# Cordless robotic pool cleaner

**Who and why**
- Owners of private pools who want the floor, walls and waterline cleaned without a cable in the water.
- We supply a large pool-equipment brand that reopens the price every year. It is a middle-priced product, so cost matters at every repeat order.
- 30,000 a year.

**What it must do**
- Clean pools up to 6 x 12 m and 2 m deep in one 90-minute run, steering itself.
- Pump 10 m³/h through its filter and hold back grains from 0.2 mm.
- Hold 2 litres of leaves and sand, up to 1 kg wet. The owner empties it without tools.
- Recharge within 10 hours.

**Limits**
- At most 460 mm wide, 410 mm long and 270 mm high, to suit the brand's carton.
- At most 7.5 kg dry.
- One hand lifts it out while it is still full of water: 140 N at the grip.

**Environment**
- Chlorinated or salted water, sand, and strong sun between runs.
- Electrical parts to IP68. Sealed spaces pass a leak test at 0.5 bar.

**Must fit**
- The brand's charger: 12.6 V, 1.2 A, plug 5.5 x 2.1 mm.

**Service**
- A dealer changes worn running and cleaning parts with ordinary screwdrivers, without opening anything sealed.

**How we make it**
- We are a plastics moulder with our own assembly benches; metal and electrical parts come from outside.
- Tool money is tight: left and right, front and rear should share tools where they can.
- Assembly is by hand.

# The design

**What the brief comes down to**

- Area: a 6 x 12 m floor is 72 m², and walls 2 m deep add another 72 m².
- Walls: the robot hangs there by friction alone. Its weight in water and the force pressing it on decide everything else.
- Loads: 140 N at the grip, 0.5 bar inside anything sealed, and a jammed wheel or brush.

**1. Float almost freely, and let the pump press**

A propeller throws the water straight out of the top, so its jet pushes the robot onto whatever it drives on. A sideways outlet would give no such push. At 10 m³/h (0.00278 m³/s) through the duct's 51 mm outlet, the push is 1000 x 0.00278² / 0.00204 = 3.8 N. I expect about 4.5 N on a full battery.

At 1 kg in water, the wall would need a friction of 9.8 / 3.8 = 2.6, which no tyre gives. I therefore trim to about 0.1 kg, which needs 1 / 3.8 = 0.26. Four foam floats do this, two blocks above the brush and two rings behind the front wheels. They give about 4.5 N of lift together.

**2. One dry box for everything electrical**

Separate housings for three motors, battery and board would need a seal at every lead between them. One PC-ABS box holds them all, and its air carries much of the weight.

- Only three shafts leave it, each through two lip seals with grease between them.
- The cover sits on a 3 mm cord in a groove 2.3 mm deep, a squeeze of 23%.
- At 0.5 bar the cover lifts with 259 x 95 mm x 0.05 MPa = 1.2 kN, or 88 N on each of 14 screws.

**3. Two motors, four driven wheels**

A motor for each wheel would double the gear motors and their shaft seals. A track round the same wheels would be 2 x 190 + π x 168 = 908 mm long, a loop 289 mm across in the mould, and would need a tensioner. A tyre's mould need only take 168 mm.

So one 25-tooth gear stands between the two wheels of a side and meshes with a 70-tooth ring on each. Both wheels turn the same way, and the axles lie 190 mm apart. Different speeds left and right steer the robot.

- Speed: 60 / 2.8 = 21.4 rpm on 168 mm tyres is 11.3 m/min. With 0.26 m of brush, 90 minutes sweep about 264 m², 1.8 times the 144 m² of pool.
- Torque: 0.5 N m x 2.8 x 0.9 = 1.26 N m a side, or 15 N at the tyres. In water they slip long before that. The reserve is for seals, brush and grit.
- Consequence: motor current can't feel a wall, so an inertial sensor does.
- Jam: the bridge limits the motor to 1.5 N m, or 60 N at the middle gear's teeth. The 8 mm shaft then sees 64 N x 37.7 mm / 50 mm³ = 48 MPa, or 55 with torsion; even tripled at the sharp step, it stays under 316's yield of about 205. Two ball bearings take the side load, and a loose coupling keeps it out of the gearbox.

**4. A brush in two halves**

A one-piece brush driven from both sides would lock them together and stop the steering. Each half takes its drive from its own rear wheel, through gears of 45, 20 and 18 teeth. It turns 2.5 times as fast as the wheel, so its tips run at 2.5 x 48.8 / 84 = 1.45 times the ground speed and scrub.

The brush reaches 7 mm beyond the rear tyres. The robot climbs brush first, so the blades meet the wall first, and their downward sweep helps it up. The floor bends the blades by only 0.8 mm. Stiffer blades would lift the tyres, because the whole press is only about 5 N.

**5. Dirt in at the floor, out through the lid**

Water enters a mouth of 164 x 22 mm at about 0.8 m/s, lifts a rubber flap and leaves its dirt in a 180 micron bag. The bag is moulded into a PP cage of about 2.6 litres. The flap falls shut when the pump stops.

The lid swings open 123° and the basket lifts straight out; its floor unclips for emptying. Sloping ribs lead it back onto the inlet. The pump draws from the whole hull, so seams lap or stay narrow. Two drain flaps, held shut by suction, empty the hull when it is lifted.

**6. Lifting 140 N**

The grip bar lies close to the rear pair of shell screws, which take the whole load, about 75 N each. Each pulls on a chassis lug 18 mm wide and 3 mm thick, 6.5 mm from the wall: 75 x 6.5 / 27 = 18 MPa. ASA yields at about 45, but the sharp root and heat aren't counted yet.

**7. Energy and wiring**

- 45 W for 1.5 hours is 68 Wh. The lithium-ion pack holds 11.1 V x 8.6 Ah = 95 Wh.
- A magnet under the slider works a sealed reed switch that cuts all three motors. Two electrodes tell the controller that it is in water.
- Board plugs are all different, so no lead fits the wrong place. Internal loops let the cover rise 70 mm with everything plugged in.
- Charging socket and switch plug into two sealed M8 connectors on the cover, so the shell comes off with the box shut.

**How the pieces are made**

- Chassis, shell, lid, panel and wheels: moulded ASA, for the sun. Walls are 2.5 to 3.5 mm with draft; slides form the side openings.
- Gears and rollers: moulded acetal, which runs wet without grease. One wheel and one wheel gear serve all four corners; only the rear gears use their flats for the brush.
- Tyres and blades: moulded TPE. Inlet and drain flaps: die-cut EPDM sheet.
- Floats: closed-cell foam, expanded in shut moulds.
- Axles: headed stainless wire. Drive shafts: turned, then ground where bearings and seals run.
- Motor brackets: stamped. Couplings: sintered.
- Bought: motors, battery, bearings, seals, connectors, charging socket, reed switch, magnet, mesh bag and screws.

**Order of assembly**

1. Fit shafts, seals, motors and battery into the box. Fit pump motor and board to the cover, plug in, close and leak-test.
2. Add impeller and duct.
3. Press the axles into the chassis from inside. Fit rollers, drain flaps and skirt, then screw in the box.
4. Fit brush, rear floats, slot covers and gears.
5. Join lid, panel and shell, and screw them to the chassis. Through the open lid, drive the two cheek screws and connect the two plugs.
6. Drop in the basket. Push on the front floats, then fit the wheels and snap in their caps.

**Check against the brief**

- Size: met, 414 x 365 mm and about 239 mm high over the charging cap's cord, of 460 x 410 x 270.
- Mass: met, even at the upper estimate of 6.7 kg against 7.5. The trim counts on about 6.1 kg, which is an estimate; to be weighed.
- 90 minutes: met, 68 of 95 Wh.
- Pool size: met on swept area; real coverage under its own steering to be tested.
- Floor, walls and waterline: to be tested. Hanging needs a friction of about 0.26; climbing at full speed I estimate at 0.55 to 0.6.
- Walls with 1 kg of wet sand aboard: missed. The sand adds about 5 N in water, more than the pump presses, so the robot stays on the floor until emptied. The controller must therefore clean the walls first in every run (not in the model yet), while the basket is nearly empty, and the floor after them. How much sand it can still climb with is to be tested in the tank. This stays open: the buyer must agree to it, or the pump press harder.
- 10 m³/h: to be tested.
- Basket: met, 2.6 litres against 2; emptied without tools.
- Filter: the 0.18 mm mesh holds 0.2 mm grains, but hull seams of 0.3 to 0.4 mm let some water round it; how much is to be measured.
- Recharge: 8.6 / 1.2 = 7.2 hours at full current; the slower end of the charge to be tested.
- Charger: the 5.5 x 2.1 mm socket fits. A protective diode behind it takes a few tenths of a volt, so how full the pack gets is to be tested.
- 140 N lift: not shown yet. The lugs need a rounded root and a sum with notch and heat; the shell and its grip bar to be tested.
- IP68 and 0.5 bar: to be tested. All shaft seals' lips face the water, so pressure inside lifts them; each inner seal must be turned round.
- Sun, salt and chlorine: the outer skin is ASA, and wetted shafts and screws are stainless. The ABS duct sees some sun through the grille; life to be tested. Chlorine attacks acetal, so the gears' grade must be settled and their wear in sand tested. The latch spring must change from 304 to 316.
- Service: met for wheels, tyres, gears, rollers and brush, but slow for the brush; the drive shafts' bearings and seals stay with the sealed box, the idlers' stubs and the brush's outer bearings with the chassis. Whether box and chassis will do as spares is to be asked of the buyer. The shell's screws lie behind the wheels and front floats, so these come off first.
- Shared tools: met for wheels, gears, axles and slot covers.
- Cost: not costed; parts and tools are to be priced before release.

The trim is the most sensitive point: each 0.1 kg of error costs 1 N, a quarter of the pump's press. At 6.7 kg, hanging would need 6.9 / 3.8 = 1.8; the floats must then grow by about 0.6 litres. The brush also takes about half the rear tyres' load, an estimate for the tank to confirm.

design.py (build123d, millimetres) builds the pieces and their assembly, and ends with product, the parts list, where each made piece names the folder of its shop programs. Its other words: bodies: what moves as one, the first standing still; joins: how the copies of a body hold; joints: a tree, each at 0 in the pose drawn; after: joints that move first; holds_by: the pair that keeps a setting, or hand, or load; stops: copies that meet at the end of a range; couples: gears, screws, belts and cables; followers: pushed along until they touch; rolls: how it runs on the floor; springs: their two ends; cables: drawn only; order: each copy with the way it comes from, and how far; show: about six seconds of the product at work; comes_out: pulls right out; along: threaded on before the wire is fixed; limbs: a latch, tab or flap that bends as part of its piece; yearly: how many are made in a year; spec: the ratings, loads, sizes and flows of such a product; turn: leaves its place by turning; aside: pushed off its place meanwhile; drives: what moves each axis; tools: tool points with their payload. Part 1 of 3:

FILE: design.py
"""Cordless four-wheel pool cleaner. X runs across, the lid's end faces -Y, the origin lies on the floor between the axles."""
import functools
import math

from build123d import *

DRAFT = 0.6
WALL, SKIN = 3, 2.5  # tub and motor box; shell, lid and panel
GAP = 0.4  # seams
HULL_GAP = 0.3  # the pump draws from the whole hull, so its pockets are closed and its seams lap or are narrow
SIDES = (-1, 1)
ACROSS, AHEAD = Plane.YZ, Plane.XZ  # sketch planes: heights on them are x and -y
CUT, KEEP = Mode.SUBTRACT, Mode.INTERSECT

# Thread-forming screws: diameter, pilot, clearance hole, boss
ST29, ST35, ST42 = (2.9, 2.3, 3.2, 6.5), (3.5, 2.8, 3.9, 8), (4.2, 3.35, 4.6, 9)
PILOT, CLEAR, BOSS = 1, 2, 3
COLLAR_D, COLLAR_HOLE, SQUEEZE, WASHER_T = 5.8, 6, 0.2, 0.8  # rubber is held under washers that seat on collars

# Wheels and their gearing
TYRE_R, TYRE_W, TYRE_X, TREADS, TREAD_DEPTH = 84, 32, 175, 60, 3.2
AXLE_Z = TYRE_R
MODULE, PINION_TEETH, WHEEL_TEETH, GEAR_W = 2, 25, 70, 8
AXLE_Y = MODULE * (PINION_TEETH + WHEEL_TEETH) / 2
FACE_R, FACE_EDGE, FACE_RISE = 71.5, 26.5, 4.5  # domed face, from the tyre's inner side
RIM_R, RIM_KEYS, WHEEL_WALL, TYRE_STRETCH, KEY_ZS = 76, 12, 3.5, 0.3, (3, 11)
WHEEL_RIBS, RIB_T, RIB_RING_R = 12, 2.1, 34
CAP_R, CAP_TIP_R, CAP_REACH, CAP_T = 28, 21, 46, 2
CAP_HOOKS, CATCH_Z = [(4, side * 22) for side in SIDES], 16
CAP_LIFT = 4.75
WHEEL_BOLTS_R, WHEEL_BOLTS = 48, 3
BUSH_D, BUSH_FLAT, BUSH_ENDS = 16, 14.4, (-17, 21)
AXLE_D, AXLE_X, AXLE_L, AXLE_HEAD = 10, 144.7, 51.6, (16, 3)
AXLE_THREAD = (5, 11, 14)  # M5: length of thread and of hole
PINION_X = 166

# Brush and its gearing
BRUSH_Y, BRUSH_Z, BRUSH_R, BRUSH_ROOT, BLADES = 137, 48, 48.8, 32, 24  # the floor bends the blades by 0.8
BLADE_WALLS = (1.5, 1.1)  # root and tip: a row gives way under 1 N, so the tyres stay down
CORE_R, CORE_X, CORE_FLANGE, CORE_END = 29, 4.7, 2, 144.8  # each half is located by its cheek, and stands 1.2 off the hanger
RING_L, RINGS = 22, 6
CORE_L = RINGS * RING_L + CORE_FLANGE
BRUSH_MODULE, HUB_TEETH, IDLER_TEETH, BRUSH_TEETH, TRAIN_X = 1.5, 45, 20, 18, 152.5  # the tips run at 1.5 times the ground speed
JOURNAL_D, SQUARE, SQUARE_X, STUB_D = 16, 11, 132.5, 9
HANGER_T, HANGER_PIN, HANGER_YS = 3, (10, 12), (124, 148)

# Chassis
HALF, SEAM_Z = 148, 87.2
INNER_X = 144.8  # inside of the side walls at axle height
NOSE_Z, NOSE_R, GUARD_R, GUARD_XS, GUARD_END = 86, 76, 78.5, (138, 171), -118
FLOOR_Z, RAMP_YS, STEP_Z = 13, (-60, -14), 46
BULKHEAD_Y, DECK_Z, DECK_YS, TAIL_Z = 85, 112, (99, 158), 131.3
TAIL_CORNER = (132, 127.5)  # x, z
CHEEK_R, GUARD_ARC = 75.8, (39, 59)
INLET_X, INLET_YS, INLET_Z = 88, (-74, -40), 38
GUIDES, GUIDE_X = [(-48, 150), (-72, 145), (-118, 105)], 125.5  # basket guides: y, top
RESTS_X, REST_YS = 60, (-150, -136)
SEAT_PLAY, FUNNEL_Z, FUNNELS = 0.6, 47, [(-161, 80), (-27, 62)]  # sloping ribs lead the basket onto the inlet: y, z of their tops
NOSE_ROLLERS, NOSE_ROLLER = [(-106.5, 1), (-26.5, -1), (26.5, 1), (106.5, -1)], (-166.6, 70)  # x and the side of its screw; y, z
BELLY_ROLLERS, BELLY_ROLLER = [(-80, 1), (0, 1), (80, -1)], (-125, 19.6)
ROLLER_D, ROLLER_W, BELLY_D, BELLY_W, ROLLER_PIN, ROLLER_L = 15, 10.5, 20, 8.5, 4, 20
KEEPER, KEEPER_AT, ROLLER_ROOM = (9.3, 7, 0.8), 13.3, 0.8
CHANNEL_X, CHANNEL_YS, CHANNEL_Z = 121, (-111.2, -74.2), 18  # drain flaps, skirt and their screws lie sunk in the floor
SCOOP_ROW_X, SCOOPS, SCOOP_PITCH, SCOOP_W, SCOOP_LEDGE, SCOOP_FLOOR = 66.5, 6, 17.2, 12, 2.5, [(-165.5, 61), (-157, 40)]
DRAIN_X, DRAIN_L, DRAIN_YS, DRAIN_SCREWS, DRAIN_SCREW_Y = 68, 96, (-107.5, -98.5), (-36, 0, 36), -93
SKIRT_Y, SKIRT_L, SKIRT_T, SKIRT_DROP, SKIRT_SCREWS = -80, 240, 2, 14, (-100, 0, 100)
SLOT_W, SLOT_TOP, RECESS_R = 14, 184.6, 29.5
COVER_EARS, COVER_EAR_X, LEDGE_Z, TAB_TOP = [(side * 37, 122) for side in SIDES], 156, 129, 156.5
LUG_X, LUG_YS, LUG_Z = 154.5, (-70, 70), 148
CHEEK_SCREW = (-139, 106)
FLOAT_AT, FLOAT_SIZE, FLOAT_POST = (72, 121), (76, 42, 44), (10, 24)
FRONT_FLOAT, AXLE_RIBS = (89, 22), (34, 2.2)

# Shell, lid and top panel. The crown starts at the lid's lower edge and runs back in arcs: radius, sweep.
CROWN_START, CROWN_HEADING = (-171, 89), 80
CROWN = [(139, 36.5), (173, 22), (345, 15), (1250, 3.8), (10, 46), (212, 36)]
SPINE_YS, FENDER_R, FENDER_LIP = (-91, 92), 82.5, 4.5
FLANK_X, FLANK_LEAN, FLANK_HIGH = 141.5, 0.26, 62
SHOULDER = [(62, 138.5, 6), (80, 132, 11), (104, 116, 24), (170, 116, 24)]  # y, flat half width, drop of the round
TAIL_Y, TAIL_EDGE, TAIL_ROUND = 162.4, [(130, 122), (265, 201.5)], 30  # the tail ends in an upright lip: x, z of its edge
BLUE_X, BLUE_BACK, BLUE_CORNER, SEAM_Y = 137.5, 94, 22, -26
LEDGE_W, RAIL_END = 6.5, 130.5
CHEEK_X = 140
STRIPE_W, STRIPE_YS = 8, (117, 155)
# The lid's grooves: y, x of outer edge, bottom and inner edge, depth of groove and of the field between
GROOVES = [(-172, 98, 95, 92, 0, 0), (-164, 97, 94, 91, 0, 0), (-150, 95, 90, 85, 1.5, 0), (-120, 92, 83, 76, 4, 1), (-70, 86, 73, 66, 6, 2.5),
           (-26, 79, 66, 57, 6.5, 3.5), (10, 74, 62, 53, 4.5, 3), (45, 69, 60, 52, 1.9, 1.7), (76, 67, 60, 53, 0, 0), (110, 67, 60, 53, 0, 0)]
HINGE, HINGE_D, LID_SWING = (-166.5, 94), 6, 123
HEEL_XS, HEEL_BACK, HEEL_TIP, STOP_YS = (132.2, 137), -154.5, (-161, 60), (-149, -144.7)  # the open lid's heels meet ribs in the shell
POCKET = [(60, -25), (60, -41), (41.5, -68)]  # x, y
POCKET_FLOOR = [(-68, 200.5), (-31.6, 194.2)]  # y, z
PRESSER_Y = -112
TONGUE_X, TONGUE_YS, TONGUE_Z, TONGUE_NOTCH = 126, (-167.7, -166.2), 84, 28  # the lid's foot laps behind the nose
LAP_X, LAP_Y, LAP_DEPTHS, FLANGE_DEPTH = 66, -28.4, (2.8, 4.8), 15  # the lid's rear edge laps over a step of the panel
LATCH_PIVOT, LATCH_SWING, LATCH_TOP = (-33, 203), 12, [(-28.3, 214.5), (-51, 216.5)]
LATCH_FOOT, HOOK_XS, HOOK_TIP = 183, (38, 47), -23.6
LATCH_STEP = [(-32.5, 212.4), (-32.2, 194.7), (-29, 194.9)]  # laps over the pocket's floor: y, z
LATCH_RECESSES, RECESS_ZS = [(0, 28, -30), (28, 42, -29.2), (44, 54, -30)], (197.3, 211.5)  # in its back: from x, to x, y of the floor
LIP_X, LIP_Z, LIP_SLANT, LIP_RIB = 49, 188.5, 30, (40, -27.3)
SPRING_Z, SPRING_YS, SPRING_D = 187, (-40.9, -27.4), 6
GRIP_X, GRIP_YS, GRIP_FLOOR, GRIP_BACK, GRIP_COLLAR = 59, (48.6, 72), 191, 89, (2, 6.5)
GRIP_LAP, GRIP_BAR = 8, (74.5, 212)  # the panel's scoop laps over the floor of the shell's finger room; y, z of the bar
PUMP_Y, GRILLE_Z, GRILLE_TILT = 17, 227, 5
GRILLE_DS, GRILLE_RINGS, SPOKES, BAR = (66, 56.4), (38.5, 13), 6, 2
SLEEVE_D, SLEEVE_Z = 61.4, 209  # the duct ends in this sleeve
PANEL_SCREWS = [(side * x, y, z) for x, y, z in ((125, -14, 205), (72, 83, 215)) for side in SIDES]  # z: foot of the boss
SWITCH_X, SWITCH_W, SWITCH_YS, SWITCH_FLOOR, SWITCH_UNDER = -105, 21, (25.5, 79), 221.5, 219
SLIDER_L, SLIDER_TRAVEL, SLIDER_POST, SLIDER_TOP = 29, 10, (12.5, 6, 9), 233.3  # post: from the front, wide, long
SOCKET_Y, EYE_Y = 71.5, 83
MARKS, MARK_W = [(-123, 18), (-123, 51)], 11  # sunk fields at the two settings
REED_AT, REED_SCREWS, REED_Z = (-82, 60.6), (-9, 9), 212  # the magnet stops 7 from the reed's end when on (4 mT), 17 when off (0.3 mT)
MAGNET_AT, MAGNET, KEEPER_Z, CARRIER_T, POST_SUNK = 16, (8, 5), 218.75, 2.8, 1
DETENT_XS, DETENT_YS, DETENT_T = (-11.8, -6.2), (-10, 8.7), 1.6  # sprung arm on the magnet's carrier
PIP_Y, PIP_H, NOTCH_DEPTH = 7, 1.35, 1.1  # it leaves a notch at about 6 N on the slider

# Motor box and pump
BOX_X, BOX_YS, BOX_ZS, BOX_CORNER = 129, (-23, 71), (53, 118), 10
FLANGE, FLANGE_T, COVER_TOP, COVER_RIB = 9.5, 4.4, 128, (61, 10)
CORD, GROOVE, GROOVE_AT = 3, (3.9, 2.3), 0.4  # seal
RIM_SCREWS = [(side * x, y) for x in (24, 74, 118) for side in SIDES for y in (BOX_YS[0] - 5.5, BOX_YS[1] + 5.5)] + [(side * (BOX_X + 5.5), 32) for side in SIDES]
FEET = [(side * x, y) for x, y in ((121.5, -15.5), (114, 60)) for side in SIDES]
SHAFT_D, SHAFT_XS, TANG = 8, (106, 171), (7.8, 6.3, 7.5)  # tang: diameter, across its flat, length
COUPLING, COUPLING_X, TANG_PLAY = (13, 19.5), 93.5, 0.3
INNER_BEARING, OUTER_BEARING = (8, 10.6, 16, 114.5), (10, 12.9, 19, 127.5)  # 688 and 6800: bore, inner ring, outside, x
SEAL_D, SEAL_X, SEAT_W, SEAT_XS, SEAT_PRESS = 22, 133, 5, (113.5, 143.5), 0.06  # two seals 8 x 22 x 5 with grease between them
MOTOR_X, MOTOR_OFF, MOTOR_BOLTS = 84, 7, [(side * 13.42, up * 7.75 - 7) for side in SIDES for up in SIDES]  # 37 mm gear motor
BRACKET_T, BRACKET_W, BRACKET_Z, BRACKET_FOOT, BRACKET_TOP, BRACKET_HOLES = 1.5, 38, 61, 14, 96, [(9, side * 11.5) for side in SIDES]
BATTERY, BATTERY_Y, PAD_T = (200, 38, 38), 46.5, 3
PRESS_RIBS, PAD = (-60, 20), (110, 22)
BOARD_AT, BOARD, BOARD_Z, BOARD_HOLES = (77, 24), (82, 80, 1.6), 121, (73, 70)
TOWER_D, TOWER_Z, PUMP_BOLTS_R, PUMP_L = 46, 172, 14.5, 60
PUMP_SHAFT, PUMP_SEAL = (6, 29), (16, 5)  # two seals 6 x 16 x 5 with grease between them
DUCT_DS, DUCT_ZS, DUCT_WALL, DUCT_LUG_R = (68, 55.6), (140, 174, 186, 221), 2.3, 42.5
IMPELLER_Z, IMPELLER_D, IMPELLER_HUB, IMPELLER_PITCH, IMPELLER_BLADES = 187, 49.6, (13, 17), 42, 3
BLADE_SWEEP, BLADE_T, BLADE_Z = 100, 2, 1
INLETS, ELECTRODES = {"charge": (-110, 26), "switch": (-110, 2)}, [(-70, -6), (-52, -6)]
INLET_D, INLET_TAIL, INLET_FLANGE, PLUG_L = 10, 10, 3, 26  # sealed M8 connectors
TAG_L = 12

# Basket. The cage leans forward; its sizes are in its own frame.
BASKET_AT, BASKET_LEAN = (0, -91, 41), 9
CAGE, CAGE_CORNER, CAGE_TOP, CAGE_SLOPE, CAGE_WALL, MESH_T = (121, 54), 12, 113, 27.4, 2, 0.3
COLUMNS = [(2, 48), (58, 112)]  # windows: from x, to x
BEAD, BEAD_H, BEAD_FOOT = 1.2, 7, 77.7  # round the top: proud, deep, z of its underside in front
HANDLE_X, HANDLE_RISE, HANDLE_W, POST_D, COLLAR_H = 46, 18, 16, 11, 1.5
TRAY_RIM, TRAY_PLAY, SPIGOT = 6, 0.5, (5, 18)  # spigot: length and taper
CLIP_Y, CLIP, CLIP_TAB, BARB, BARB_Z = -95, (20, 31, 2), (4, 11), 1.5, 27  # clip: wide, high, thick; finger tab: out, up
CLIP_WINDOW = (11.5, -7, 0.15)  # wide, and from where to where about the barb's top
KEY_XS, KEY = (-53, 53), (6, 3, 5)  # ribs on the cage's front let the floor on one way only: wide, proud, high
MOUTH_X, MOUTH_YS, MOUTH_Z, FLAP_SCREWS, FLAP_SCREW_Y, FLAP_T = 82, (-68, -46), 55, (-60, 0, 60), -76, 1.5
FLAP_ROOT, FLAP_LIFT = 6, 50


def polar(r, angle, about=(0, 0)):
    return about[0] + r * math.cos(math.radians(angle)), about[1] + r * math.sin(math.radians(angle))


def tan(angle):
    return math.tan(math.radians(angle))


def span(middle, size):
    return middle - size / 2, middle + size / 2


def grown(ends, by):
    return ends[0] - by, ends[1] + by


def raise_(sketch, start, end, draft=DRAFT, mode=Mode.ADD, plane=Plane.XY):
    """Extrudes a flat sketch from height start on the plane to height end; it narrows on the way by the draft."""
    prism = extrude(sketch.faces(), abs(end - start), taper=draft, mode=Mode.PRIVATE)
    solids = [solid if solid.center().Z * (end - start) > 0 else solid.mirror(Plane.XY) for solid in prism.solids()]
    add([plane.offset(start) * solid for solid in solids], mode=mode)


def oblong(xs, ys, r=0):
    with BuildSketch(mode=Mode.PRIVATE) as sketch:
        with Locations((sum(xs) / 2, sum(ys) / 2)):
            size = abs(xs[1] - xs[0]), abs(ys[1] - ys[0])
            RectangleRounded(*size, r) if r else Rectangle(*size)
    return sketch.sketch


def outline(points, r=0):
    with BuildSketch(mode=Mode.PRIVATE) as sketch:
        with BuildLine():
            Polyline(*points, close=True)
        make_face()
        if r:
            fillet(sketch.vertices(), r)
    return sketch.sketch


def sector(radii, angles, about=(0, 0)):
    with BuildSketch(mode=Mode.PRIVATE) as sketch:
        with BuildLine():
            for r in radii:
                ThreePointArc(*[polar(r, a, about) for a in (angles[0], sum(angles) / 2, angles[1])])
            for a in angles:
                Line(*[polar(r, a, about) for r in radii])
        make_face()
    return sketch.sketch


def pad(xs, ys, start, end, r=0, draft=DRAFT, mode=Mode.ADD, plane=Plane.XY):
    """A drafted block, rib or pocket."""
    raise_(oblong(xs, ys, r), start, end, draft, mode, plane)


def peg(spots, d, start, end, draft=DRAFT, mode=Mode.ADD, plane=Plane.XY):
    """Drafted round bosses or holes."""
    with BuildSketch(mode=Mode.PRIVATE) as sketch:
        with Locations(*spots):
            Circle(d / 2)
    raise_(sketch.sketch, start, end, draft, mode, plane)


def bore(spots, d, start, end, plane=Plane.XY):
    peg(spots, d, start, end, 0, CUT, plane)


def pilot(spots, screw, mouth, end, plane=Plane.XY, mode=CUT):
    """Cored holes for thread-forming screws."""
    peg(spots, screw[PILOT] + 0.1, mouth, end, 0.55, mode, plane)


def turned(points, mode=Mode.ADD, at=(0, 0)):
    """Revolves (radius, height) points about an upright axis."""
    revolve([Pos(*at) * (Plane.XZ * face) for face in outline(points).faces()], Axis((*at, 0), (0, 0, 1)), mode=mode)


def gear(module, teeth, backlash=0.2):
    """Involute spur teeth, 20 degrees; one tooth points along X."""
    pitch = module * teeth / 2
    base, root, tip = pitch * math.cos(math.radians(20)), pitch - 1.25 * module, pitch + module
    involute = lambda r: math.tan(a := math.acos(min(base / r, 1))) - a
    half = lambda r: math.degrees((math.pi * module / 2 - backlash) / (2 * pitch) + involute(pitch) - involute(r))
    foot, step = max(base, root), 360 / teeth
    with BuildSketch(mode=Mode.PRIVATE) as sketch:
        with BuildLine(mode=Mode.PRIVATE) as tooth:
            for way in SIDES:
                ThreePointArc(*[polar(r, way * half(r)) for r in (foot, (foot + tip) / 2, tip)])
                if foot > root:
                    Line(polar(root, way * half(foot)), polar(foot, way * half(foot)))
            Line(polar(tip, -half(tip)), polar(tip, half(tip)))
            Line(polar(root, half(foot)), polar(root, step - half(foot)))
        make_face([edge.rotate(Axis.Z, k * step) for k in range(teeth) for edge in tooth.edges()])
    return sketch.sketch


def flatted(d, flat, both=False):
    """A round with one flat toward +Y, or with two."""
    with BuildSketch(mode=Mode.PRIVATE) as sketch:
        Circle(d / 2)
        with Locations((0, 0 if both else (flat - d) / 2)):
            Rectangle(d + 1, flat, mode=KEEP)
    return sketch.sketch


def eased(rows, y):
    """The row at y, on a smooth curve through the rows."""
    k = min(max(sum(row[0] <= y for row in rows) - 1, 0), len(rows) - 2)
    rate = lambda i, c: (rows[i + 1][c] - rows[i][c]) / (rows[i + 1][0] - rows[i][0]) if 0 <= i < len(rows) - 1 else 0
    slope = lambda i, c: 2 * p * q / (p + q) if (p := rate(i - 1, c)) * (q := rate(i, c)) > 0 else 0
    h = rows[k + 1][0] - rows[k][0]
    t = min(max((y - rows[k][0]) / h, 0), 1)
    return [(1 + 2 * t) * (1 - t) ** 2 * rows[k][c] + t * (1 - t) ** 2 * h * slope(k, c) + t * t * (3 - 2 * t) * rows[k + 1][c] + t * t * (t - 1) * h * slope(k + 1, c)
            for c in range(1, len(rows[0]))]


CROWN_ENDS = [sum(r * math.radians(a) for r, a in CROWN[:k]) for k in range(len(CROWN) + 1)]


def crown(s, depth=0):
    """y, z and heading at the length s along the crown, depth under it."""
    point, heading = CROWN_START, CROWN_HEADING
    for k, (r, sweep) in enumerate(CROWN):
        centre = polar(r, heading - 90, point)
        if s <= CROWN_ENDS[k + 1] or k == len(CROWN) - 1:
            heading -= math.degrees((s - CROWN_ENDS[k]) / r)
            return *polar(r - depth, heading + 90, centre), heading
        heading -= sweep
        point = polar(r, heading + 90, centre)


@functools.cache
def under_crown(depth):
    """All that lies deeper than depth under the crown."""
    arcs = list(zip([-12, *CROWN_ENDS[1:]], CROWN_ENDS[1:]))[:6 if depth < CROWN[4][0] - 1 else 4]
    first, last = crown(arcs[0][0], depth)[:2], crown(arcs[-1][1], depth)[:2]
    with BuildPart() as body:
        with BuildSketch(ACROSS):
            with BuildLine():
                for a, b in arcs:
                    ThreePointArc(*[crown(s, depth)[:2] for s in (a, (a + b) / 2, b)])
                Polyline(last, (last[0], 0), (first[0], 0), first)
            make_face()
        extrude(amount=HALF, both=True)
    return body.part


def smooth(place, pieces):
    """A closed wire of lines and Bezier curves, given for +x from top to bottom, and mirrored."""
    halves = [[[place(side * x, u) for x, u in piece] for piece in pieces] for side in SIDES]
    run = [[halves[0][0][0], halves[1][0][0]], *halves[1], [halves[1][-1][-1], halves[0][-1][-1]], *[piece[::-1] for piece in halves[0][::-1]]]
    return Wire([Edge.make_line(*piece) if len(piece) == 2 else Edge.make_bezier(*piece) for piece in run])


@functools.cache
def shell_body(depth):
    """Hump, flared flanks and fenders as one loft, depth under the outer surface."""
    bend = CROWN_ENDS[4:6]
    run = bend[0] - 28
    stations = [-8 + (run + 8) * k / 19 for k in range(20)] + [bend[0] - s for s in (17, 9.5, 4.5, 1.5)]
    stations += [bend[0] + (bend[1] - bend[0]) * k / 8 for k in (1, 3, 5, 7)] + [bend[1] + s for s in (1.5, 4.5, 9.5, 17, 28, 42, 57, 72, 87, 102, 117, 132)]
    wires = []
    for s in stations:
        y, z, _ = crown(s, depth)
        foot = Vector(0, min(max(y, SPINE_YS[0]), SPINE_YS[1]), AXLE_Z)
        out = Vector(0, y, z) - foot
        above = out.length - (FENDER_R - depth)
        h = (above + math.hypot(above, 1.5)) / 2 + 0.1
        flat, drop = eased(SHOULDER, y)
        drop = drop * h / math.hypot(h, 1.7 * drop)
        top, edge = FLANK_X + 0.06 * (FLANK_HIGH - h) - depth, GUARD_XS[1] - depth
        flank = lambda u: top + FLANK_LEAN * (h - u)
        place = lambda x, u: foot + out.normalized() * (FENDER_R - depth + u) + Vector(x, 0, 0)
        wires.append(smooth(place, [
            [(flat - 0.4 * depth, h), (top, h), (flank(h - drop), h - drop)],
            [(flank(h - drop), h - drop), (flank(0.05 * h), 0.05 * h), (flank(0) + 1, 0), (edge - 4 + depth / 2, 0)],
            [(edge - 4 + depth / 2, 0), (edge - 0.5, 0), (edge, -3 + depth / 2)],
            [(edge, -3 + depth / 2), (edge + 0.1 + 0.1 * depth, -FENDER_LIP - 5 * depth)]]))
    return Solid.make_loft(wires)


@functools.cache
def blue_body(top, bottom, start, end):
    """The grooved skin of lid and top panel between two depths, from start to end along the crown."""
    wires, count = [], round((end - start) / 12)
    for k in range(count + 1):
        y, z, heading = crown(start + (end - start) * k / count)
        outer, low, inner, groove, field = eased(GROOVES, y)
        place = lambda x, depth: Vector(x, *polar(depth, heading - 90, (y, z)))
        run = lambda d: [[(inner, field + d), (inner + 0.3 * (low - inner), field + d), (low - 0.5 * (low - inner), groove + d), (low, groove + d)],
                         [(low, groove + d), (low + 0.25 * (outer - low), groove + d), (outer - 0.15 * (outer - low), d), (outer, d)], [(outer, d), (BLUE_X + 4, d)]]
        wires.append(smooth(place, run(top) + [[(BLUE_X + 4, top), (BLUE_X + 4, bottom)]] + [piece[::-1] for piece in run(bottom)[::-1]]))
    return Solid.make_loft(wires)


LID_RUN, PANEL_RUN = (-6, 216), (192, CROWN_ENDS[4])


def blue_plan(by, front):
    """Lid and panel seen from above, grown by a margin."""
    with BuildSketch(mode=Mode.PRIVATE) as sketch:
        add(oblong((-BLUE_X - by, BLUE_X + by), (front, BLUE_BACK + by)))
        fillet(sketch.vertices().group_by(Axis.Y)[-1], BLUE_CORNER + by)
    return sketch.sketch


def arch(r):
    """Both wheel arches and the room between them, seen from the side."""
    with BuildSketch(mode=Mode.PRIVATE) as sketch:
        with Locations((sum(SPINE_YS) / 2, AXLE_Z)):
            SlotCenterToCenter(SPINE_YS[1] - SPINE_YS[0], 2 * r)
    return sketch.sketch


def heel_back(z):
    return HEEL_BACK - (RAIL_END - z) * tan(DRAFT), z


def under_tail():
    """The cut-out under the tail and its corners, seen from behind."""
    edge = [(-x, z) for x, z in TAIL_EDGE[::-1]] + TAIL_EDGE
    return outline(edge + [(edge[-1][0], 0), (edge[0][0], 0)], TAIL_ROUND)


def make_shell():
    with BuildPart() as room:
        add(shell_body(SKIN / 2))
        raise_(arch(FENDER_R - 8), -LUG_X - 8, LUG_X + 8, 0, plane=ACROSS)
    with BuildPart() as ledge:
        raise_(blue_plan(GAP + 2.6, -180), RAIL_END, 240, 0)
        add(under_crown(2 * SKIN + 0.2), mode=CUT)
        add(shell_body(0.7), mode=KEEP)
    with BuildPart() as cups:
        pad(grown((-GRIP_X, GRIP_X), SKIN + 3), (GRIP_YS[0], GRIP_BACK + SKIN), 232, GRIP_FLOOR - SKIN, 6, 1.5)
        pad((-HALF, HALF), (0, GRIP_YS[1] - GRIP_LAP), 180, 240, 0, 0.6, CUT)
        for x, y, z in PANEL_SCREWS:
            peg([(x, y)], 15, 232, z - SKIN, 1)
        add(blue_body(SKIN + 0.25, 45, *PANEL_RUN), mode=KEEP)
    with BuildPart() as hangers:
        for side in SIDES:
            peg([(side * LUG_X, y) for y in LUG_YS], ST35[BOSS] + 0.4, 196, LUG_Z + WALL)
            pad((side * (CHEEK_X - 0.2), side * (CHEEK_X + 3.66)), (-180, CHEEK_SCREW[0] + 9), 170, SEAM_Z + GAP / 2, 0, 0.55)
            pad(span(side * FLOAT_AT[0], 2.4), span(FLOAT_AT[1], 16), 220, DECK_Z + WALL + FLOAT_SIZE[2] + 0.5, 0, 0.55)  # keeps the float down
        add(room.part, mode=KEEP)
    with BuildPart() as stops:
        swung = lambda point: polar(math.dist(HINGE, point), bearing(HINGE, point) + LID_SWING, HINGE)
        for side in SIDES:
            pad((side * (BLUE_X - LEDGE_W), side * (CHEEK_X + 1)), STOP_YS, RAIL_END + 8, RAIL_END - 15)
        raise_(outline([swung(point) for point in (heel_back(HINGE[1]), heel_back(45), (-185, 45), (-185, HINGE[1]))]), -HALF, HALF, 0, CUT, ACROSS)
        add(under_crown(SKIN + 0.3), mode=KEEP)
    with BuildPart() as grip_bar:  # the robot is carried by it
        pad(span(0, 2 * GRIP_X + 7.4), (GRIP_BAR[0], GRIP_BACK + 1), GRIP_BAR[1], 232, 0, 0.55)
        pad(span(0, 2 * GRIP_X + 12), (GRIP_BAR[0] + SKIN + 0.7, GRIP_BACK + 3), 232, GRIP_BAR[1] + SKIN, 0, 1, CUT)
        add(under_crown(SKIN + 0.8), mode=KEEP)
    with BuildPart() as stripe:
        pad(span(0, STRIPE_W), STRIPE_YS, 230, 140, STRIPE_W / 2 - 1, 0)
        add(under_crown(0.6), mode=CUT)
    with BuildPart() as tail_lip:
        pad((-HALF, HALF), (TAIL_Y - SKIN - 0.3, 175), 145, 115)
        add(shell_body(SKIN / 2), mode=KEEP)
    with BuildPart() as opening:
        raise_(blue_plan(GAP, -190), 80, 240, 0)
        add(under_crown(SKIN + 0.1), mode=CUT)
    with BuildPart() as shell:
        add(shell_body(0))
        add(shell_body(SKIN), mode=CUT)
        pad((-180, 180), (-190, 0), 60, SEAM_Z + GAP / 2, 0, 0, CUT)
        add(tail_lip.part)
        raise_(under_tail(), -SPINE_YS[1], -190, 0, CUT, AHEAD)
        pad((-180, 180), (TAIL_Y - 0.3, 190), 150, 100, mode=CUT)
        add([ledge.part, hangers.part])
        add(opening.part, mode=CUT)
        raise_(blue_plan(-LEDGE_W, -190), 80, 240, 0, CUT)
        pad(grown((-BLUE_X, BLUE_X), GAP), (-190, -100), 80, RAIL_END, 0, 0, CUT)
        add(cups.part)
        pad(grown((-GRIP_X, GRIP_X), 3), (GRIP_YS[0] - 0.3, GRIP_BACK), 232, GRIP_FLOOR, 3.5, 1.5, CUT)  # finger room
        add([grip_bar.part, stops.part])
        for x, y, z in PANEL_SCREWS:
            peg([(x, y)], 10.2, 232, z, 1, CUT)
            bore([(x, y)], ST35[CLEAR], z - 5, z + 1)
        add(stripe.part, mode=CUT)
        for side in SIDES:
            for y, depth in zip(LUG_YS, (15, 22.5)):
                pilot([(side * LUG_X, y)], ST35, LUG_Z + WALL, LUG_Z + WALL + depth)
            pad(span(HINGE[0], HINGE_D + 0.4), (70, HINGE[1] + HINGE_D / 2 + 0.2), side * (CHEEK_X - 1), side * (CHEEK_X + 4), HINGE_D / 2, 0, CUT, ACROSS)
            bore([CHEEK_SCREW], ST35[CLEAR], side * (CHEEK_X - 1), side * (CHEEK_X + 4), ACROSS)
    return shell.part


def pocket_plan(by):
    (x0, y0), (x1, y1), (x2, y2) = POCKET
    right = [(x0 + by, y0), (x1 + by, y1 - 0.3 * by), (x2 + 0.5 * by, y2 - by)]
    return outline(right + [(-x, y) for x, y in right[::-1]])


def pocket_room(by):
    """The finger pocket in the lid, grown by a wall."""
    (y0, z0), (y1, z1) = POCKET_FLOOR
    with BuildPart() as room:
        raise_(pocket_plan(by + 0.1), 220, 185)
        raise_(outline([(y0 - 10, z0 - by + 10 * (z0 - z1) / (y1 - y0)), (y1, z1 - by), (-20, z1 - by), (-20, 225), (y0 - 10, 225)]), -80, 80, 0, KEEP, ACROSS)
    return room.part


def side_flange(side):
    """A tapered rib that follows the crown and is deepest at the pivot."""
    wires, middle = [], BLUE_X - LEDGE_W - 2.2
    for s in range(6, 204, 14):
        y, z, heading = crown(s)
        depth = 14.5 - s / 45
        half = lambda d: 1.65 - d * tan(2.5)
        wires.append(Wire.make_polygon([(side * (middle + way * half(d)), *polar(d, heading - 90, (y, z))) for way, d in ((-1, 1), (1, 1), (1, depth), (-1, depth))]))
    return Solid.make_loft(wires)


def make_lid():
    back, (toe_y, foot) = SEAM_Y - GAP, CROWN_START
    with BuildPart() as flanges:
        add([side_flange(side) for side in SIDES])
        pad((-HALF, HALF), (-180, LATCH_PIVOT[0] - 5), 216, 80, 0, 1, KEEP)
    with BuildPart() as pressers:  # keep the basket on its seat
        for side in SIDES:
            pad(span(side * 30, 1.8), span(PRESSER_Y, 7), 185, 165)
        split(bisect_by=Plane(BASKET * cage_top(-HANDLE_RISE - 0.3).location), keep=Keep.TOP)
    with BuildPart() as ribs:
        pad(span(0, 2 * (BLUE_X - LEDGE_W - 0.6)), (LAP_Y - GAP - 2.2, LAP_Y - GAP), 216, 195)  # rear flange
        add(under_crown(FLANGE_DEPTH - 2), mode=CUT)
        add([pocket_room(SKIN), pressers.part])
        for side in SIDES:
            pad((side * POCKET[0][0], side * (POCKET[0][0] + 5)), span(LATCH_PIVOT[0], 8), 216, LATCH_PIVOT[1] - 4)  # lugs for the latch's pins
        pad(span(0, 12), (SPRING_YS[0] - SKIN, SPRING_YS[0]), 196, LATCH_FOOT)  # spring seat
        pad(span(0, 7), (SPRING_YS[0] - 1, POCKET_FLOOR[1][0]), 195, POCKET_FLOOR[1][1] - SKIN - 0.1)
        add(blue_body(SKIN / 2, 45, *LID_RUN), mode=KEEP)
    with BuildPart() as lugs:
        for side in SIDES:
            pad((side * HEEL_XS[0], side * HEEL_XS[1]), (-175, HEEL_BACK), RAIL_END, HEEL_TIP[1])
        raise_(outline([(-180, foot + 1), (toe_y + 3, foot + 1), HEEL_TIP, (HEEL_TIP[0], 50), (-180, 50)]), -HALF, HALF, 0, CUT, ACROSS)
        add(under_crown(SKIN / 2), mode=KEEP)
    sill = SEAM_Z + 0.55  # the bevelled foot just clears the chassis as it swings
    with BuildPart() as tongue:
        pad((-TONGUE_X, TONGUE_X), (toe_y + 2, TONGUE_YS[1] + 0.2), sill + 18, sill + 0.1)
        add(under_crown(SKIN / 2), mode=KEEP)
        for side in SIDES:
            pad((side * TONGUE_NOTCH / 2, side * (TONGUE_X - 1)), TONGUE_YS, sill + 0.5, TONGUE_Z)
    with BuildPart() as lid:
        add(blue_body(0, SKIN, *LID_RUN))
        add([ribs.part, flanges.part])
        raise_(outline([(toe_y + GAP, 230), (toe_y + GAP, foot), (toe_y + SKIN, sill), (back + 0.05, sill), (back + 0.05, 230)]), -BLUE_X, BLUE_X, 0, KEEP, ACROSS)
        add([lugs.part, tongue.part])
        add(pocket_room(0), mode=CUT)
        pad(span(0, 2 * POCKET[0][0] - 0.6), (POCKET_FLOOR[1][0], 0), 180, 200, 0, 0, CUT)
        peg([(0, SPRING_Z)], SPRING_D - 1.6, -SPRING_YS[0] + 1, -SPRING_YS[0] - 6, 3, plane=AHEAD)
        for side in SIDES:
            peg([HINGE], HINGE_D, side * (BLUE_X - 2), side * (CHEEK_X + 3), 0, plane=ACROSS)
            bore([LATCH_PIVOT], 2.95, side * (POCKET[0][0] - 2), side * (POCKET[0][0] + 6), ACROSS)
    return lid.part


LATCH_X = POCKET[0][0] - 0.7
LATCH_PLATE_X = LATCH_X - 3.3
LATCH_SHOULDER, LATCH_HEEL = 211.9, (-28.2, LATCH_FOOT)  # the back plate leans to close the gap at the lip


def lip(y):
    """Height of the lip's underside. It lies square to the line from the latch's pivot, so a pull can't open the latch."""
    return LIP_Z + (y - SEAM_Y) * tan(LIP_SLANT)


def make_latch():
    (y0, z0), (y1, z1) = LATCH_TOP
    height = lambda y: z0 + (y - y0) * (z1 - z0) / (y1 - y0)
    with BuildPart() as latch:
        with BuildSketch(Plane.XY.offset(200)):
            with BuildLine():
                Polyline((-LATCH_X, -40.5), (-LATCH_X, -31), (3 - LATCH_X, y0), (LATCH_X - 3, y0), (LATCH_X, -31), (LATCH_X, -40.5), (LATCH_X - 4, y1 + 5.5))
                ThreePointArc((LATCH_X - 4, y1 + 5.5), (0, y1), (4 - LATCH_X, y1 + 5.5))
                Line((4 - LATCH_X, y1 + 5.5), (-LATCH_X, -40.5))
            make_face()
        extrude(amount=20)
        raise_(outline([(y, height(y) - t) for y, t in ((y1 - 3, 0), (-26, 0), (-26, 2.8), (y1 - 3, 2.8))]), -70, 70, 0, KEEP, ACROSS)
        chamfer(latch.faces().sort_by(Axis.Z)[-1].edges(), 0.8)
        za, (yb, zb) = LATCH_SHOULDER, LATCH_HEEL
        back = lambda z: (y0 + (yb + SKIN - y0) * (za + 1 - z) / (za + 1 - zb), z)
        with BuildPart():
            pad(span(0, 2 * LATCH_PLATE_X), (-35, -24), za + 1, zb)
            raise_(outline([*LATCH_STEP, (yb, zb), (yb + SKIN, zb), (y0, za + 1)]), -70, 70, 0, KEEP, ACROSS)
        (f0, g0), (f1, g1) = POCKET_FLOOR
        rest = g0 + (-39 - f0) * (g1 - g0) / (f1 - f0) + 0.03  # the ears lie on the pocket's floor
        for side in SIDES:
            with BuildPart():
                pad((side * (LATCH_X - 4), side * (LATCH_X - 0.1)), (-41, -25), 214, rest - 3)
                ear = [(-40, height(-40) - 2), (-39, rest), *LATCH_STEP[1:], back(LATCH_STEP[2][1]), back(208), (-31, 209), (-31, height(-31) - 2)]
                raise_(outline(ear), -70, 70, 0, KEEP, ACROSS)
            hook = [(yb + 1, LATCH_FOOT), (yb + SKIN, LATCH_FOOT), (HOOK_TIP, lip(HOOK_TIP) - 1.3), (HOOK_TIP, lip(HOOK_TIP) - 0.3), (yb + 1, lip(yb + 1) - 0.3)]
            raise_(outline(hook), side * HOOK_XS[0], side * HOOK_XS[1], 0, plane=ACROSS)
            for start, end, floor in LATCH_RECESSES:
                pad((side * start, side * end), RECESS_ZS, -floor, 20, 0, 0, CUT, AHEAD)
            bore([LATCH_PIVOT], 3.25, side * (LATCH_X - 4.4), side * (LATCH_X + 1), ACROSS)
        pad(span(0, SPRING_D + 0.5), (yb - 2, SPRING_YS[1] + 0.04), zb, SPRING_Z + SPRING_D / 2 + 0.2, mode=CUT)  # spring seat
    return latch.part


GRILLE = Plane((0, PUMP_Y, GRILLE_Z), (1, 0, 0), (0, -tan(GRILLE_TILT), 1))
REED_BOSSES = [(REED_AT[0] + x, REED_AT[1]) for x in REED_SCREWS]
SLIDER_SLOT = SWITCH_YS[0] + SLIDER_POST[0] - SLIDER_POST[2] / 2, SWITCH_YS[0] + SLIDER_POST[0] + SLIDER_POST[2] / 2 + SLIDER_TRAVEL
CARRIER_Y = SWITCH_YS[0] + SLIDER_POST[0]


def pip(y, top, height):
    """The detent's tooth, with flanks of 45 degrees."""
    return outline([(y + side * (0.3 + drop), top - drop) for side, drop in ((-1, height), (-1, 0), (1, 0), (1, height))])


def grip_room():
    with BuildPart() as room:
        pad((-GRIP_X, GRIP_X), GRIP_YS, 235, GRIP_FLOOR + SKIN, 3, 1)
        peg([(0, PUMP_Y)], GRILLE_DS[0] + 1.4, GRIP_FLOOR, 235, 1, CUT)  # the grille's ring runs down the front wall
    return room.part


def make_top_panel():
    front = SEAM_Y + GAP / 2
    with BuildPart() as collar:
        pad(grown((-GRIP_X, GRIP_X), 1.4), (GRIP_YS[1] - 9, GRIP_YS[1] + GRIP_COLLAR[0]), 232, 215, 3, 1)
        add(under_crown(GRIP_COLLAR[1]), mode=CUT)
    with BuildPart() as below:
        pad(span(0, 2 * (BLUE_X - LEDGE_W - 0.6)), (front + 0.3, front + 3), 218, 195)  # front flange
        add(under_crown(FLANGE_DEPTH), mode=CUT)
        for side in SIDES:  # lugs behind the latch's ends
            pad((side * (LIP_X + 0.5), side * LATCH_X), (front, front + 3.3), 214, LATCH_STEP[2][1])
        pad((-LIP_X, LIP_X), (front, front + 3.2), 214, LIP_Z - 1)  # the lip that the latch hooks under
        raise_(outline([(y, lip(y) - t) for y, t in ((front - 1, 0), (front + 4, 0), (front + 4, 6), (front - 1, 6))]), -LIP_X - 1, LIP_X + 1, 0, CUT, ACROSS)
        add(collar.part)
        pad(grown((-GRIP_X, GRIP_X), SKIN), (GRIP_YS[0] - GRIP_COLLAR[0], GRIP_YS[1] - 3.2), 235, GRIP_FLOOR + 0.2, 2, 1)  # scoop, open at the back
        for x, y, z in PANEL_SCREWS:
            peg([(x, y)], ST35[BOSS], 230, z)
        pad(grown(span(SWITCH_X, SWITCH_W), 2.2), grown(SWITCH_YS, 2.2), 230, SWITCH_UNDER, 3)
        peg(REED_BOSSES, ST29[BOSS], 230, REED_Z)
        peg([(0, PUMP_Y)], SLEEVE_D, 230, SLEEVE_Z)
        add(blue_body(SKIN / 2, 45, *PANEL_RUN), mode=KEEP)
    with BuildPart() as step:
        for side in SIDES:
            pad((side * LAP_X, side * (BLUE_X - LEDGE_W - 1)), (LAP_Y, front + 2), 195, 220, 0, 0)
        pad(span(0, 2 * LIP_RIB[0]), (LIP_RIB[1], front + 2), 195, 220, 0, 0)
        add(blue_body(*LAP_DEPTHS, *PANEL_RUN), mode=KEEP)
    with BuildPart() as riser:
        pad(span(0, 2 * (BLUE_X - LEDGE_W - 1.2)), (front - 0.05, front + 1), 195, 220, 0, 0)
        add(blue_body(SKIN / 2, LAP_DEPTHS[0] + 0.5, *PANEL_RUN), mode=KEEP)
    with BuildPart() as marks:
        for x, y in MARKS:
            pad(span(x, MARK_W), span(y, MARK_W), 210, 235, 0.8, 0)
        add(under_crown(0.3), mode=CUT)
    with BuildPart() as grille:
        peg([(0, PUMP_Y)], GRILLE_DS[0] + 0.6, 210, 235, 1)
        split(bisect_by=GRILLE, keep=Keep.BOTTOM)
        fillet(grille.faces().sort_by(Axis.Z)[-1].edges(), 1.5)
        add(blue_body(SKIN / 2, 45, *PANEL_RUN), mode=CUT)
    with BuildPart() as bars:
        with BuildSketch(Plane.XY.offset(215)):
            with Locations((0, PUMP_Y)):
                with PolarLocations(GRILLE_DS[1] / 4 + 3.3, SPOKES, 90):
                    Rectangle(GRILLE_DS[1] / 2 - 4.6, BAR)
                for d in GRILLE_RINGS:
                    add(Face(Wire.make_circle(d / 2), [Wire.make_circle(d / 2 - BAR)]))
        extrude(amount=20)
        split(bisect_by=GRILLE.offset(-0.3), keep=Keep.BOTTOM)
        split(bisect_by=GRILLE.offset(-2.9), keep=Keep.TOP)
    with BuildPart() as panel:
        add(blue_body(0, SKIN, *PANEL_RUN))
        raise_(blue_plan(0, front - 0.05), 200, 240, 0, KEEP)
        add([below.part, step.part, riser.part])
        add([grip_room(), marks.part], mode=CUT)
        add(grille.part)
        peg([(0, PUMP_Y)], GRILLE_DS[1] + 0.2, SLEEVE_Z, 235, mode=CUT)
        peg([(0, PUMP_Y)], GRILLE_DS[1] + 2.4, SLEEVE_Z, SLEEVE_Z + 2.4, 30, CUT)  # lead-in
        add(bars.part)
        pad(span(SWITCH_X, SWITCH_W + 0.2), SWITCH_YS, 235, SWITCH_FLOOR, 1.5, mode=CUT)
        pad(span(SWITCH_X, SLIDER_POST[1] + 0.5), grown(SLIDER_SLOT, 0.05), 210, 230, 0, 0, CUT)
        for y in (CARRIER_Y + PIP_Y, CARRIER_Y + PIP_Y + SLIDER_TRAVEL):  # notches for off and on
            raise_(pip(y, SWITCH_UNDER + NOTCH_DEPTH, PIP_H), *[SWITCH_X + x for x in grown(DETENT_XS, 0.3)], 0, CUT, ACROSS)
        bore([(SWITCH_X, SOCKET_Y)], 10.2, 210, 230)
        bore([(SWITCH_X + side * 2, EYE_Y) for side in SIDES], 2.2, 220, 235)  # eye for the cap's cord
        for x, y, z in PANEL_SCREWS:
            pilot([(x, y)], ST35, z, z + 10.9)
        pilot(REED_BOSSES, ST29, REED_Z, REED_Z + 12.8)
    return panel.part


def make_slider():
    """Origin: middle of the front edge, on the recess's floor."""
    top, foot, (post_y, post_w, post_l) = SLIDER_TOP - SWITCH_FLOOR, KEEPER_Z - POST_SUNK - SWITCH_FLOOR, SLIDER_POST
    with BuildPart() as slider:
        with BuildSketch(ACROSS):
            with BuildLine():
                Polyline((0.3, 3), (0.3, 0.1), (SLIDER_L, 0.1), (SLIDER_L, 4.4), (21, 4.4))
                Bezier((21, 4.4), (16, 4.4), (16.5, top), (13.5, top))
                Bezier((13.5, top), (9, top), (8, 3), (0.3, 3))
            make_face()
        extrude(amount=SWITCH_W / 2, both=True)
        pad(span(0, SWITCH_W - 0.6), (0.3, SLIDER_L), 0, top + 1, 1.5, 1, KEEP)
        pad(span(0, 6.5), (20, SLIDER_L + 6), 8, -1, 3, 1, CUT)  # fork
        for side in SIDES:
            pad((side * 4, side * 8), (9.5, 15.5), 0, top - 4, 1, 2, CUT)  # cored
        pad(span(0, post_w), span(post_y, post_l), 0.1, foot, 1, 0)
        pilot([(0, post_y)], ST29, foot, 7.5)
    return slider.part


def make_magnet_carrier():
    """Screwed under the slider. The magnet is potted in its cup, and the pip on its arm clicks into the panel.."""
    (magnet_d, magnet_h), (post_w, post_l) = MAGNET, SLIDER_POST[1:]
    with BuildPart() as carrier:
        pad((DETENT_XS[1] + 1.2, MAGNET_AT), (DETENT_YS[0] - 4.2, 8.5), 0, -CARRIER_T, 1.5)
        pad((DETENT_XS[0] - 0.1, 0), (DETENT_YS[0] - 4, DETENT_YS[0]), 0, -CARRIER_T)
        pad(DETENT_XS, (DETENT_YS[0] - 1, DETENT_YS[1]), 0, -DETENT_T)
        raise_(pip(PIP_Y, PIP_H, PIP_H), *grown(DETENT_XS, -0.2), 0, plane=ACROSS)
        peg([(MAGNET_AT, 0)], magnet_d + 3.4, 0, -magnet_h - 1.5)
        peg([(MAGNET_AT, 0)], magnet_d + 0.25, 0, -magnet_h - 0.2, mode=CUT)
        bore([(0, 0)], ST29[CLEAR], -3, 1)
        pad(span(0, post_w + 0.2), span(0, post_l + 0.2), 0, -POST_SUNK, 1, mode=CUT)  # the post keeps it from turning
    return carrier.part


def make_port_cap():
    with BuildPart() as cap:
        turned([(4.2, 0), (6.6, 0), (6.5, 8), (5.5, 9), (1.6, 9), (1.2, 12), (0, 12), (0, 6.5), (4.2, 6.5)])
    return cap.part

def tub_profile(depth, top=200):
    """The tub's floor from nose to tail, depth inside its outer surface; open room above."""
    flat = -AXLE_Y - math.sqrt(NOSE_R ** 2 - (NOSE_Z - FLOOR_Z) ** 2)
    with BuildSketch(mode=Mode.PRIVATE) as sketch:
        with BuildLine():
            ThreePointArc((-AXLE_Y - NOSE_R, NOSE_Z), polar(NOSE_R, 220, (-AXLE_Y, NOSE_Z)), (flat, FLOOR_Z))
            Polyline((flat, FLOOR_Z), (RAMP_YS[0], FLOOR_Z), (RAMP_YS[1], STEP_Z), (BULKHEAD_Y - 1, STEP_Z), (BULKHEAD_Y, DECK_Z - 14), (DECK_YS[0], DECK_Z),
                     (DECK_YS[1], DECK_Z), (DECK_YS[1] + 4, top), (-AXLE_Y - NOSE_R - 2, top), (-AXLE_Y - NOSE_R, NOSE_Z))
        make_face()
        if depth:
            offset(amount=-depth, kind=Kind.INTERSECTION)
    return sketch.sketch


def between_walls(way):
    """The room between the drafted side walls, opening upward (1) or downward (-1)."""
    half = lambda z: INNER_X + way * (z - AXLE_Z) * tan(0.55)
    with BuildPart() as room:
        raise_(outline([(-half(-30), -30), (half(-30), -30), (half(230), 230), (-half(230), 230)]), -230, 230, 0, plane=AHEAD)
    return room.part


def meeting(a, ra, b, rb):
    """The upper point that lies ra from a and rb from b."""
    d = math.dist(a, b)
    return polar(ra, bearing(a, b) + math.degrees(math.acos((ra * ra + d * d - rb * rb) / (2 * ra * d))), a)


def bearing(a, b):
    return math.degrees(math.atan2(b[1] - a[1], b[0] - a[0]))


FRONT_AXLE, REAR_AXLE, DRIVE_AXLE, BRUSH_AXLE = (-AXLE_Y, AXLE_Z), (AXLE_Y, AXLE_Z), (0, AXLE_Z), (BRUSH_Y, BRUSH_Z)
IDLER_AXLE = meeting(REAR_AXLE, BRUSH_MODULE * (HUB_TEETH + IDLER_TEETH) / 2, BRUSH_AXLE, BRUSH_MODULE * (IDLER_TEETH + BRUSH_TEETH) / 2)
DRAIN_BOSSES = [(side * DRAIN_X + x, DRAIN_SCREW_Y) for side in SIDES for x in DRAIN_SCREWS]
SKIRT_BOSSES = [(x, SKIRT_Y) for x in SKIRT_SCREWS]
FLOATS = [(side * FLOAT_AT[0], FLOAT_AT[1]) for side in SIDES]
AXLE_BOSS_X, STUB_X = TYRE_X + BUSH_ENDS[0] - 0.3, TRAIN_X + GEAR_W + 0.4


SCOOP_ROW = span(SCOOP_ROW_X, (SCOOPS - 1) * SCOOP_PITCH + SCOOP_W + 0.8)
SPRUE_AT, SPRUE_D, DIMPLE = (0, -100), 4.4, (5, 1.5)
KEEPER_SEAT = ROLLER_PIN / 2 + 0.15


def both_sides(half):
    return [half.part, half.part.mirror(ACROSS)]


def hoop(radii, angles, about, start=HALF):
    """A curved, drafted rib that stands out from the +X wall."""
    (inner, outer), lean = radii, (GUARD_XS[1] - HALF) * tan(DRAFT)
    section = [(start - 0.6, inner), (HALF + 0.5, inner), (GUARD_XS[1], inner + lean), (GUARD_XS[1], outer - lean), (HALF + 0.5, outer), (start, outer)]
    revolve(Pos(0, *about) * Rot(angles[0], 0, 0) * outline(section).face(), Axis((0, *about), (1, 0, 0)), angles[1] - angles[0])


def scoops():
    """One row of scoops in the nose, under a ledge."""
    (_, top), (back, bottom) = SCOOP_FLOOR
    with BuildPart() as row:
        for k in range(SCOOPS):
            pad(span(SCOOP_ROW_X + (k - (SCOOPS - 1) / 2) * SCOOP_PITCH, SCOOP_W + 0.8), (-185, back), bottom - 2, top, 2, 1)
        pad(grown(SCOOP_ROW, 0.3), (-185, SCOOP_FLOOR[0][0]), bottom, top + SCOOP_LEDGE, 0, 1)
    return row.part


def nose_pocket(x, way):
    """Window for a roller, slot for its pins, seat and pilot for its keeper."""
    y, z = NOSE_ROLLER
    with BuildPart() as pocket:
        pad(span(x, ROLLER_W + 1.6), span(z, ROLLER_D + 1.5), 180, -y - ROLLER_D / 2 - ROLLER_ROOM, plane=AHEAD)
        pad(span(x, ROLLER_L + 0.8), span(z, ROLLER_PIN + 0.5), 175, -y - KEEPER_SEAT, plane=AHEAD)
        pad((x + way * 5, x + way * (KEEPER_AT + KEEPER[1] / 2 + 0.3)), span(z, KEEPER[1] + 0.5), 175, -y + KEEPER_SEAT, 1, plane=AHEAD)
        pilot([(x + way * KEEPER_AT, z)], ST29, -y + KEEPER_SEAT, -y - 7, AHEAD, Mode.ADD)
    return pocket.part


def belly_pocket(x, way):
    y, z = BELLY_ROLLER
    with BuildPart() as pocket:
        pad(span(x, BELLY_W + 1.3), span(y, BELLY_D + 1.3), 8, z + BELLY_D / 2 + ROLLER_ROOM)
        pad(span(x, ROLLER_L + 0.8), span(y, ROLLER_PIN + 0.5), 10, z + KEEPER_SEAT)
        pad((x + way * 4, x + way * (KEEPER_AT + KEEPER[1] / 2 + 0.3)), span(y, KEEPER[1] + 0.5), 10, z - KEEPER_SEAT, 1)
        pilot([(x + way * KEEPER_AT, y)], ST29, z - KEEPER_SEAT, z + 6, mode=Mode.ADD)
    return pocket.part


def channel(by):
    """The sunk strip across the floor, grown by a wall."""
    with BuildPart() as strip:
        pad(span(0, 2 * (CHANNEL_X + 1 + by)), grown(CHANNEL_YS, 1 + by), FLOOR_Z - 1, CHANNEL_Z + by, 2 + by, 9)
    return strip.part


def dimple():
    """Left by the drill that takes the sprue off."""
    with BuildPart() as cone:
        turned([(0, CHANNEL_Z), (DIMPLE[0] / 2, CHANNEL_Z), (0, CHANNEL_Z + DIMPLE[1])], at=SPRUE_AT)
    return cone.part


def under_flank():
    """The room inside the shell where the side wall stands."""
    plane = ACROSS.offset(HALF)
    return plane.to_local_coords((shell_body(SKIN + HULL_GAP) & Face.make_rect(600, 600, plane)).faces()[0])


def shaft_slot(by, top):
    """The drive shaft drops in here."""
    half = lambda z: SLOT_W / 2 + (z - AXLE_Z + SLOT_W / 2) * tan(DRAFT) + by
    slot = [(half(z), z) for z in (AXLE_Z - SLOT_W / 2 - by, top)]
    with BuildSketch(mode=Mode.PRIVATE) as sketch:
        add(outline(slot + [(-y, z) for y, z in slot[::-1]]))
        fillet(sketch.vertices().group_by(Axis.Y)[0], SLOT_W / 2 - 1 + by)
    return sketch.sketch
